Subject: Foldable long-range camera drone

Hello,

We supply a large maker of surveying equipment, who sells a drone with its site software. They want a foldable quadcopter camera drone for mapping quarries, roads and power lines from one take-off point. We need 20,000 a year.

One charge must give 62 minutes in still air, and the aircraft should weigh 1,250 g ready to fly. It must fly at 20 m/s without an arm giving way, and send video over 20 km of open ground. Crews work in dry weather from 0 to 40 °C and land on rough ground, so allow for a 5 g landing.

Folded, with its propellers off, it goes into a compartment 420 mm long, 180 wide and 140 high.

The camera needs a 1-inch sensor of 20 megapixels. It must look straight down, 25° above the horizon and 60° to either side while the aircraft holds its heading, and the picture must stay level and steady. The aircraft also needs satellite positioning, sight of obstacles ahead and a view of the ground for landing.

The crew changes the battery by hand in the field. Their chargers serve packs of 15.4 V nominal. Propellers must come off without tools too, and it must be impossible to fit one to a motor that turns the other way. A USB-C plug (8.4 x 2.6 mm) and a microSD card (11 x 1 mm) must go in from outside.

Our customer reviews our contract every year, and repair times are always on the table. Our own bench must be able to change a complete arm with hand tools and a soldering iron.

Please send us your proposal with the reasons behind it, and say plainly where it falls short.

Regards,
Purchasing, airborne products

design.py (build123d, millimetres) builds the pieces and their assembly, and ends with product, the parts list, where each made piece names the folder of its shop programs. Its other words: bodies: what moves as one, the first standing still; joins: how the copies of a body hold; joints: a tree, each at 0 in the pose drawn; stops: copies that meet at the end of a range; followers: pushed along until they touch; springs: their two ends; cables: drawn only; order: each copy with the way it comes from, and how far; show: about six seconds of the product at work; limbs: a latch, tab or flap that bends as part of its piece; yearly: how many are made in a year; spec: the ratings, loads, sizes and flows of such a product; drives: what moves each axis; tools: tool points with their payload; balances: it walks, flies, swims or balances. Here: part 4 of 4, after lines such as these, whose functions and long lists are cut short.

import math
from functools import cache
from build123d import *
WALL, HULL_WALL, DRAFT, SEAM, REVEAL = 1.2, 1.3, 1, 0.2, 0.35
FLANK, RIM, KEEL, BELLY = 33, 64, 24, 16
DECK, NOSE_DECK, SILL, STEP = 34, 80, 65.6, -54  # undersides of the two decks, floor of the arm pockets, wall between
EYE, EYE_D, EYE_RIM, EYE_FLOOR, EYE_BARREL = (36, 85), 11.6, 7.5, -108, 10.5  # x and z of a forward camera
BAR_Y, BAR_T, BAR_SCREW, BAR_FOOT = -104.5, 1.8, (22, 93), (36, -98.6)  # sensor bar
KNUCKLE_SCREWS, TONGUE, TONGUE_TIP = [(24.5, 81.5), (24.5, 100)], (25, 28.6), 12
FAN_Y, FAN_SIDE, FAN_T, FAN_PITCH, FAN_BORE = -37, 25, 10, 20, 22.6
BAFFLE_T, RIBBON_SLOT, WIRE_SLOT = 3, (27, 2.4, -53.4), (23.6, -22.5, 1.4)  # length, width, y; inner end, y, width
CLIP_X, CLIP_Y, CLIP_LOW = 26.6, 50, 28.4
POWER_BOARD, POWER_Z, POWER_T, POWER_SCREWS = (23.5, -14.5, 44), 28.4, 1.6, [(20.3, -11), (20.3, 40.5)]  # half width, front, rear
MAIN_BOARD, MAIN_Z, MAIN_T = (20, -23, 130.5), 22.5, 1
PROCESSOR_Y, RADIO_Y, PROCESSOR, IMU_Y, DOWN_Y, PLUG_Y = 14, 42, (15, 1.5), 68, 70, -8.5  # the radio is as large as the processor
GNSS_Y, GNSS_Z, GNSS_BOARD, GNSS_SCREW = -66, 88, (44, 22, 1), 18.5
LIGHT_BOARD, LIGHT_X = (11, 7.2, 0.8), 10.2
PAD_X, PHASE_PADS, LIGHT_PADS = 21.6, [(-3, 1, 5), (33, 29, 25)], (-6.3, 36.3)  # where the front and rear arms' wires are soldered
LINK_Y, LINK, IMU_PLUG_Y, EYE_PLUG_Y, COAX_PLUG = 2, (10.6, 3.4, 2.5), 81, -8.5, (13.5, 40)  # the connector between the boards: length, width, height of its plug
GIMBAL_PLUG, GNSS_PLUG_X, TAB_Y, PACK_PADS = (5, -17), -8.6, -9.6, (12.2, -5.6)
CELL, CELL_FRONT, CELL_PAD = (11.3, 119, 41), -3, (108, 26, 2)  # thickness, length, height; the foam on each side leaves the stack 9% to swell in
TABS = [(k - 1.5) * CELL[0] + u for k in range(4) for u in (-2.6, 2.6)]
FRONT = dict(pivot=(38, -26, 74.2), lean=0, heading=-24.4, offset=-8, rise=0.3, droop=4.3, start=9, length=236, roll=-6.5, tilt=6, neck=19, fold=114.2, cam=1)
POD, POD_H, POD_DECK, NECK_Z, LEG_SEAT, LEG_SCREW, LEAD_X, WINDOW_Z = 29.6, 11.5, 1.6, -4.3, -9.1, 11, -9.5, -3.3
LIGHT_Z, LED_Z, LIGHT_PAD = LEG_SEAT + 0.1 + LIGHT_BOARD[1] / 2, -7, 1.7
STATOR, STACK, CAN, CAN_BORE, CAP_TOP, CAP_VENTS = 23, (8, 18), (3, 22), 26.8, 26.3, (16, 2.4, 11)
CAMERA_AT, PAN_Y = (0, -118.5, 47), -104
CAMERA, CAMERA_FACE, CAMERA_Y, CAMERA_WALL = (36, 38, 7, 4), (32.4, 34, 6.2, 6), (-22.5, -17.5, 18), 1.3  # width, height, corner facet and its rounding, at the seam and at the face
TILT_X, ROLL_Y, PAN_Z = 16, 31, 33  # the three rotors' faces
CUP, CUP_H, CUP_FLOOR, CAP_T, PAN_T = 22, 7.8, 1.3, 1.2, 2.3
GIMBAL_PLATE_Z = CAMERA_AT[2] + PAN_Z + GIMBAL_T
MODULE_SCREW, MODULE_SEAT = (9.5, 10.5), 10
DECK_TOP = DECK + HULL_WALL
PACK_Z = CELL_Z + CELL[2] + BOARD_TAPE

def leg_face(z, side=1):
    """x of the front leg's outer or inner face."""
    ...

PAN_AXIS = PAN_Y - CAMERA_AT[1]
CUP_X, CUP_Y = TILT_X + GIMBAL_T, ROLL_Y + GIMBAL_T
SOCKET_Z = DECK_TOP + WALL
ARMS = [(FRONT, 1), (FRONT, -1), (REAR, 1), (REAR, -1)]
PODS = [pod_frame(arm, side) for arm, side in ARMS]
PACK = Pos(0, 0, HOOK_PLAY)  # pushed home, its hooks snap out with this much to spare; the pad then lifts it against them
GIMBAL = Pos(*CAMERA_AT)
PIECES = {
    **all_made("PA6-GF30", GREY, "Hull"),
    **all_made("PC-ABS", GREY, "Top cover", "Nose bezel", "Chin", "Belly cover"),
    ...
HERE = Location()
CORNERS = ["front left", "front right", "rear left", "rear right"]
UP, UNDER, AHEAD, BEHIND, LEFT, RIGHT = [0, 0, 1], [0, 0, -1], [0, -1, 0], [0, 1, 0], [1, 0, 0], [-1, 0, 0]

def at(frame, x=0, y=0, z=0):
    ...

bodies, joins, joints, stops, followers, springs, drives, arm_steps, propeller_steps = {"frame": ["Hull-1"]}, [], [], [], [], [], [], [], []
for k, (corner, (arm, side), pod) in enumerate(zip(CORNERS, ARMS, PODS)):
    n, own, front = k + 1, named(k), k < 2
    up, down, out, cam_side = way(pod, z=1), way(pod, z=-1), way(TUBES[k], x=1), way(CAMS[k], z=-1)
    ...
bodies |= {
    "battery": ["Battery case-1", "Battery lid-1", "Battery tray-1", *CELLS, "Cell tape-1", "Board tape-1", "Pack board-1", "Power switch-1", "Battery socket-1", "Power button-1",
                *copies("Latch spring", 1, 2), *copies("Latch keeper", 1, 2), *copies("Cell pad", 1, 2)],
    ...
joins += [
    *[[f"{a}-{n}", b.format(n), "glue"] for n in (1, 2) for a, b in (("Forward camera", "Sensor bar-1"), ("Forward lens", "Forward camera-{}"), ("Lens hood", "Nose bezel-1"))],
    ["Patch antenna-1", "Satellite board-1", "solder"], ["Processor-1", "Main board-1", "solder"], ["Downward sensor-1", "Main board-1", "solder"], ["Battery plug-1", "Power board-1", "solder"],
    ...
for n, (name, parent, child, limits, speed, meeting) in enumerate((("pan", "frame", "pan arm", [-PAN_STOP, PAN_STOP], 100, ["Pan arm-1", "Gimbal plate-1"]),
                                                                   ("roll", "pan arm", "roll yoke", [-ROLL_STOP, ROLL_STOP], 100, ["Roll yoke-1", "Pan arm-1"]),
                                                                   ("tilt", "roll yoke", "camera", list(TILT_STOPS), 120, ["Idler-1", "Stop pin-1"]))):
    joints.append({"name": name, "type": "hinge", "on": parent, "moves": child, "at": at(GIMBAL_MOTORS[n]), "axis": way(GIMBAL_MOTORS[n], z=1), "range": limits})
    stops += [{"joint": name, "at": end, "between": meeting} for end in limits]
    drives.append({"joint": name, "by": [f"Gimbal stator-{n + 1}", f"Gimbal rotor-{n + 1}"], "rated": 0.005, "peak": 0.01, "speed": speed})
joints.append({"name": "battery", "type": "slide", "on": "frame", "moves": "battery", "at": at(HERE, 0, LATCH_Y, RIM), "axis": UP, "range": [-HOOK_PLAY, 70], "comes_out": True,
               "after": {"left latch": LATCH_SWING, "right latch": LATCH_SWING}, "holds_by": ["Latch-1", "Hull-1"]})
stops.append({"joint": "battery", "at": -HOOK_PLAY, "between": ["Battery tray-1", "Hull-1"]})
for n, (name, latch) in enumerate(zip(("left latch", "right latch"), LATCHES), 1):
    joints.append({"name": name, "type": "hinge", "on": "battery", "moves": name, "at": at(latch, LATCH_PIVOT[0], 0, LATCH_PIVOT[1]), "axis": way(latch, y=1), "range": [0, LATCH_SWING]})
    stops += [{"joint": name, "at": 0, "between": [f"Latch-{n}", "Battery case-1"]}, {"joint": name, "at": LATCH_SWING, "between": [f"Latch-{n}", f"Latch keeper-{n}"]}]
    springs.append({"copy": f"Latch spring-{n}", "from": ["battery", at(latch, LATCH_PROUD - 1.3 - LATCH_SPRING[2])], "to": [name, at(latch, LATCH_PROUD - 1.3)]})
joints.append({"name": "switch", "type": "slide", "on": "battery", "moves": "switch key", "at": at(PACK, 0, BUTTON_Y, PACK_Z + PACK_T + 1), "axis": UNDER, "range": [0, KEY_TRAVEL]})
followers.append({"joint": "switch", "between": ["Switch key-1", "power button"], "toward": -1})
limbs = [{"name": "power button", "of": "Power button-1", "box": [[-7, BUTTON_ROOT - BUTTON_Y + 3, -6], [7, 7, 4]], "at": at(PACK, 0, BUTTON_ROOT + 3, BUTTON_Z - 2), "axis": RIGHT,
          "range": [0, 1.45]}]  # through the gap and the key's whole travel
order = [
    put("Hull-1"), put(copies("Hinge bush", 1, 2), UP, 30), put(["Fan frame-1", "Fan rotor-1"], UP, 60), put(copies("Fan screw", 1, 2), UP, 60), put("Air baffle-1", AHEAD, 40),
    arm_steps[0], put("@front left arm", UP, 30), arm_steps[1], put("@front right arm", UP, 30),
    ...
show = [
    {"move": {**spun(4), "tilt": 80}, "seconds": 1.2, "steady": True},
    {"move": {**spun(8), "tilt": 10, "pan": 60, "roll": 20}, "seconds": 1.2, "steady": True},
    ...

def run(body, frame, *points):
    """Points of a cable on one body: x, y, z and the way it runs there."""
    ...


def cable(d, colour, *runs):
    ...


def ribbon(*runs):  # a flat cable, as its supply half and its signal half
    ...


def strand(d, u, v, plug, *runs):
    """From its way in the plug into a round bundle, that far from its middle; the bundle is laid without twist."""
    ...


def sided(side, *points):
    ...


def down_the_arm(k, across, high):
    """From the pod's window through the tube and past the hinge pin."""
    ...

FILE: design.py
def round_the_edge(end, x, heading):
    """Past the power board's edge and up into a hole in its underside, which lies open to the iron."""
    u, v, w = end
    return [(x, v - 5 * heading, POWER_Z - 1.5, -0.2, heading, -0.8), (u + 2, v - heading, w - 3, -1, 0.6 * heading, 0), (u, v, w, -0.1, 0, 1)]


def to_the_board(k, lane, end):
    """From the hinge, with a loop of slack, to the side of the boards; the lanes count outward, from -1 for a front arm's coax."""
    x, (u, v, w) = 25.6 + 1.25 * lane, end
    if k < 2:
        loop = (10, -23.5 - 1.25 * lane, 66, 0, 0, -1)  # high behind the fan; pays out what folding winds round the root
        points = [loop, *[(x, WIRE_SLOT[1], DECK_TOP + h, 0, 0, -1) for h in (BAFFLE_T + 1, 0)]]
        if lane < 0:  # the coax goes on to the radio
            return run("frame", HERE, *sided(ARMS[k][1], *points, (x, -14, 25, 0, 1, -0.6), (21.6, 0, w, 0, 1, 0), (21.6, v - 8, w, 0, 1, 0), (u, v, w, -1, 0.15, 0)))
        return run("frame", HERE, *sided(ARMS[k][1], *points, (x, -17.5, 31.5, 0, 1, -0.2), *round_the_edge(end, x, 1)))
    z = TONGUE[1] + 0.9 + 1.25 * lane
    loop = [(28.4, 78, z, 0, -1, 0), (23, 73, z, -1, -0.1, 0), (12.5, 66.5, z, 0, -1, 0), (20, 60.5, z, 1, -0.2, 0)]  # pays out the 19 that folding takes
    clip = [(CLIP_X, CLIP_Y + h, z, 0, -1, 0) for h in (2.5, -2.5)]
    return run("frame", HERE, *sided(ARMS[k][1], *loop, *clip, *round_the_edge(end, x, -1)))


def down_the_bay(x):
    """Over the nose deck's step, and down ahead of the fan."""
    return [(x, STEP - 0.5, NOSE_DECK + 3.4, 0, 1, 0), (x, STEP + 4, NOSE_DECK - 1, 0, 0, -1), (x, STEP + 4, RIM - 4, 0, 0, -1)]


def through_the_baffle(x):
    return [(x, RIBBON_SLOT[2], z, 0, 0, -1) for z in (DECK_TOP + BAFFLE_T + 1, DECK - 1)]


# Supply: four cells give 15.4 V (17.6 full), 10 A in hover and 32 A at most, through the pack board's 40 A fuse, shunt and transistors, which its button
# and its temperature and cell watch open, and through two 2.4 wires, socket and plug to the power board. The pack's data lines are isolated.
# Power board: four sensorless controllers, each with six 50 A transistors and three 1.2 wires to its stator (8 A); the four lights' transistor
# (15.4 V, 0.004 A, one two-core lead each); over the link connector (4 A) the main board's 1.5 A.
# Main board: a 5 V, 3 A converter for the motors alone: three gimbal drivers (0.6 A each) and the fan's transistor (0.1 A) with its lead.
# A second, loaded with 1.6 A, for the camera (0.3 A), the processor (0.5 A) and the 3.3 V converter, 1.1 A: flight controller, radio with a coax to each antenna,
# and a ribbon to each forward camera, to the satellite board and to the inertial module. The downward sensor and the sockets at the tail are soldered on.
# One harness reaches the gimbal's motors, their angle sensors, the camera and its gyro. There are no brakes.
cables = []
for k, (corner, (arm, side), pod) in enumerate(zip(CORNERS, ARMS, PODS)):
    body = f"{corner} arm"
    for lane, (colour, y) in enumerate(zip(("black", "red", "white"), PHASE_PADS[k // 2])):
        across = 1.25 * (1 - lane)
        leads = run(body, pod, *[(LEAD_X + (0.7 if lane == 1 else -0.36), side * across / 2, z, 0, 0, -1) for z in (STACK[0] - 2.5, -0.4)])
        cables.append(cable(1.2, colour, leads, down_the_arm(k, across, 0), to_the_board(k, lane + 1, (PAD_X, y, POWER_Z))))
    lamp = run(body, pod, (LIGHT_X, 0, LIGHT_Z + LIGHT_PAD, -1, 0, 0), (0, 0, WINDOW_Z - 1.4, -1, 0, 0), (-5, 0, WINDOW_Z - 1.1, -1, 0, 0.1))
    cables.append(cable(1, "grey", lamp, down_the_arm(k, 0, -1.15), to_the_board(k, 0, (PAD_X, LIGHT_PADS[k // 2], POWER_Z))))
    if arm is FRONT:
        feed = run(body, pod, (leg_face(LEG_SEAT, -1) + WALL + 1, side * 1.3, LEG_SEAT - 4, 0, 0, 1))
        cables.append(cable(0.8, "black", feed, down_the_arm(k, 1.3, -1.15), to_the_board(k, -1, (*COAX_PLUG, MAIN_Z - 0.9))))
        eye = [(EYE[0] - 2, BAR_Y + 0.8, EYE[1] + 3.8, 0, 0, 1), *[(EYE[0] - 3, BAR_Y + y, EYE[1] + 8.3, 0, 1, 0) for y in (2, 4.5)], (27, -80, NOSE_DECK + 3, -0.1, 1, 0), (24, -64, NOSE_DECK + 2.6, -0.3, 1, 0),
               *down_the_bay(19), *through_the_baffle(10.5), (14, -36, MAIN_Z + 1, 0.3, 1, -0.2), (23, -22, MAIN_Z - 1, 0.2, 1, 0), (MAIN_BOARD[0] - 1, EYE_PLUG_Y, MAIN_Z - 1, -1, 0, 0)]
        cables += ribbon(run("frame", HERE, *sided(side, *eye)))

FRONT_EDGE = MAIN_BOARD[1] + 1
# The gimbal's harness: ten 0.22 micro-coaxes and twenty-six 0.3 fine-stranded wires, a loose bundle 2 across that twists in the hollow shafts. Only the
# board's end has a plug: the other ends are threaded down through the axes, then soldered. Each branch is drawn as two strands
BRANCHES = [(0.5, (0, 0.8), (-3.25, -4.25), -1.5), (0.5, (0.5, 0.66), (-1.75, -2.75), -1.5), (0.5, (0.5, -0.66), (-0.25, -1.25), -1.5),
            (0.8, (0.4, 0), (4.25, 1.25), 1.5)]  # pan, roll, tilt, camera: diameter, place in the bundle, two ways of the plug and their row
x = GIMBAL_PLUG[0]
runs = [run("frame", HERE, (x, FRONT_EDGE - 3, MAIN_Z - 1.3, 0, -1, 0),
            *[(*p[:3], *(-Vector(p[3:]))) for p in [*down_the_bay(x), *through_the_baffle(x)][::-1]],
            (x, GNSS_Y - 12, NOSE_DECK + 2.6, 0, -1, 0), (2, PAN_Y + 17, GIMBAL_PLATE_Z + 2, 0, -1, 0.6), (0, PAN_Y + 3, GIMBAL_PLATE_Z + 4.7, 0, -1, 0), (0, PAN_Y, GIMBAL_PLATE_Z + 1.7, 0, 0, -1),
            (0, PAN_Y, GIMBAL_PLATE_Z - 1, 0, 0, -1)),
        run("pan arm", GIMBAL, (0, PAN_AXIS, PAN_Z - PAN_T - 0.4, 0, 0, -1), (0, PAN_AXIS + 5, PAN_Z - 7, 0, 1, 0), (7.5, CUP_Y - 3, PAN_Z - 8, 0.3, 1, -0.5),
            (14.5, CUP_Y + 3.6, 4, 0, 0, -1), (CUP / 2 + 0.4, CUP_Y + 3.6, 0, -1, 0, 0), (7, CUP_Y + 3.6, 0, -1, 0, 0), (3, CUP_Y + 5.2, 0, -1, 0, 0), (0, CUP_Y + 2.2, 0, 0, -1, 0),
            (0, CUP_Y - 1, 0, 0, -1, 0)),
        run("roll yoke", GIMBAL, (0, ROLL_Y - CUP_FLOOR, 0, 0, -1, 0), (1, ROLL_Y - 4.5, 3, 0.6, -0.4, 1), (16, ROLL_Y - 4, 4, 1, -0.1, -0.4),  # above the bezel of the camera on its lower stop
            (22, 22, -0.5, 0.6, -0.8, 0), (CUP_X + 2.6, 15, -1, 0.1, -1, 0),
            (CUP_X + 2.8, 9.5, -1.5, 0, -1, 0), (CUP_X + 4.8, 3, 0, 0, -1, 0), (CUP_X + 1.8, 0, 0, -1, 0, 0), (CUP_X - 1, 0, 0, -1, 0, 0)),
        run("camera", GIMBAL, (TILT_X - 2.7, 0, 0, -1, 0, 0), (12.1, 2.4, 0, 0, 1, 0), (11.4, MODULE_SEAT - 1.4, 0, 0, 1, 0))]
cables += [strand(d, side * u, side * v, (place, row), *runs[:k + 1]) for k, (d, (u, v), places, row) in enumerate(BRANCHES) for side, place in zip((1, -1), places)]
cables += [
    *ribbon(run("frame", HERE, (GNSS_PLUG_X, GNSS_Y + 10, GNSS_Z - 1, 0, 1, 0), *down_the_bay(GNSS_PLUG_X)[1:], *through_the_baffle(GNSS_PLUG_X + 3),
                (GNSS_PLUG_X, FRONT_EDGE, MAIN_Z - 1, 0, 1, 0))),
    *ribbon(run("frame", HERE, (0, IMU_Y + 7.5, MAIN_Z + MAIN_T + 4, 0, 1, 0), (0, IMU_PLUG_Y, MAIN_Z + MAIN_T + 1, 0, 1, 0))),
    *[cable(0.8, colour, run("frame", HERE, (u, FAN_Y + 5, DECK_TOP, 0, 0, -1), (u, FRONT_EDGE, MAIN_Z + MAIN_T + 1.4, 0, 1, 0))) for u, colour in ((-0.5, "red"), (0.5, "black"))],
    *[cable(2.4, colour, run("battery", PACK, (side * 9, PLUG_Y, SOCKET_Z + 11, 0, 0, 1), (side * PACK_PADS[0], PACK_PADS[1], PACK_Z, 0, 0, 1))) for side, colour in ((1, "red"), (-1, "black"))],
    cable(1.2, "grey", run("battery", PACK, (0, PLUG_Y, SOCKET_Z + 11, 0, 0, 1), (0, PACK_PADS[1], PACK_Z, 0, 0, 1))),
    *[cable(0.3, "white", run("battery", PACK, (x, CELL_FRONT, PACK_Z - 6, 0, -1, 0), (x, TAB_Y, PACK_Z, 0, 0, 1))) for x in TABS],  # the cells' foil tabs
]

product = {
    "name": "Folding long-range camera quadcopter",
    "yearly": 20000,
    "pieces": PIECES,
    "bodies": bodies,
    "joins": joins,
    "joints": joints,
    "stops": stops,
    "followers": followers,
    "limbs": limbs,
    "springs": springs,
    "drives": drives,
    "tools": [{"on": "Camera bezel-1", "at": at(GIMBAL, y=CAMERA_Y[0]), "payload_kg": 0}],
    "balances": True,
    "cables": cables,
    "order": order,
    "show": show,
    "spec": {"grams": 1250, "volts": 15.4, "watts": 120, "run_hours": 1.03,
             "loads": [{"on": leg, "newtons": 17, "way": UP} for leg in ("Front leg-1", "Rear leg-1")]},  # a landing at 5 g; a rotor's full thrust is 7.2
}
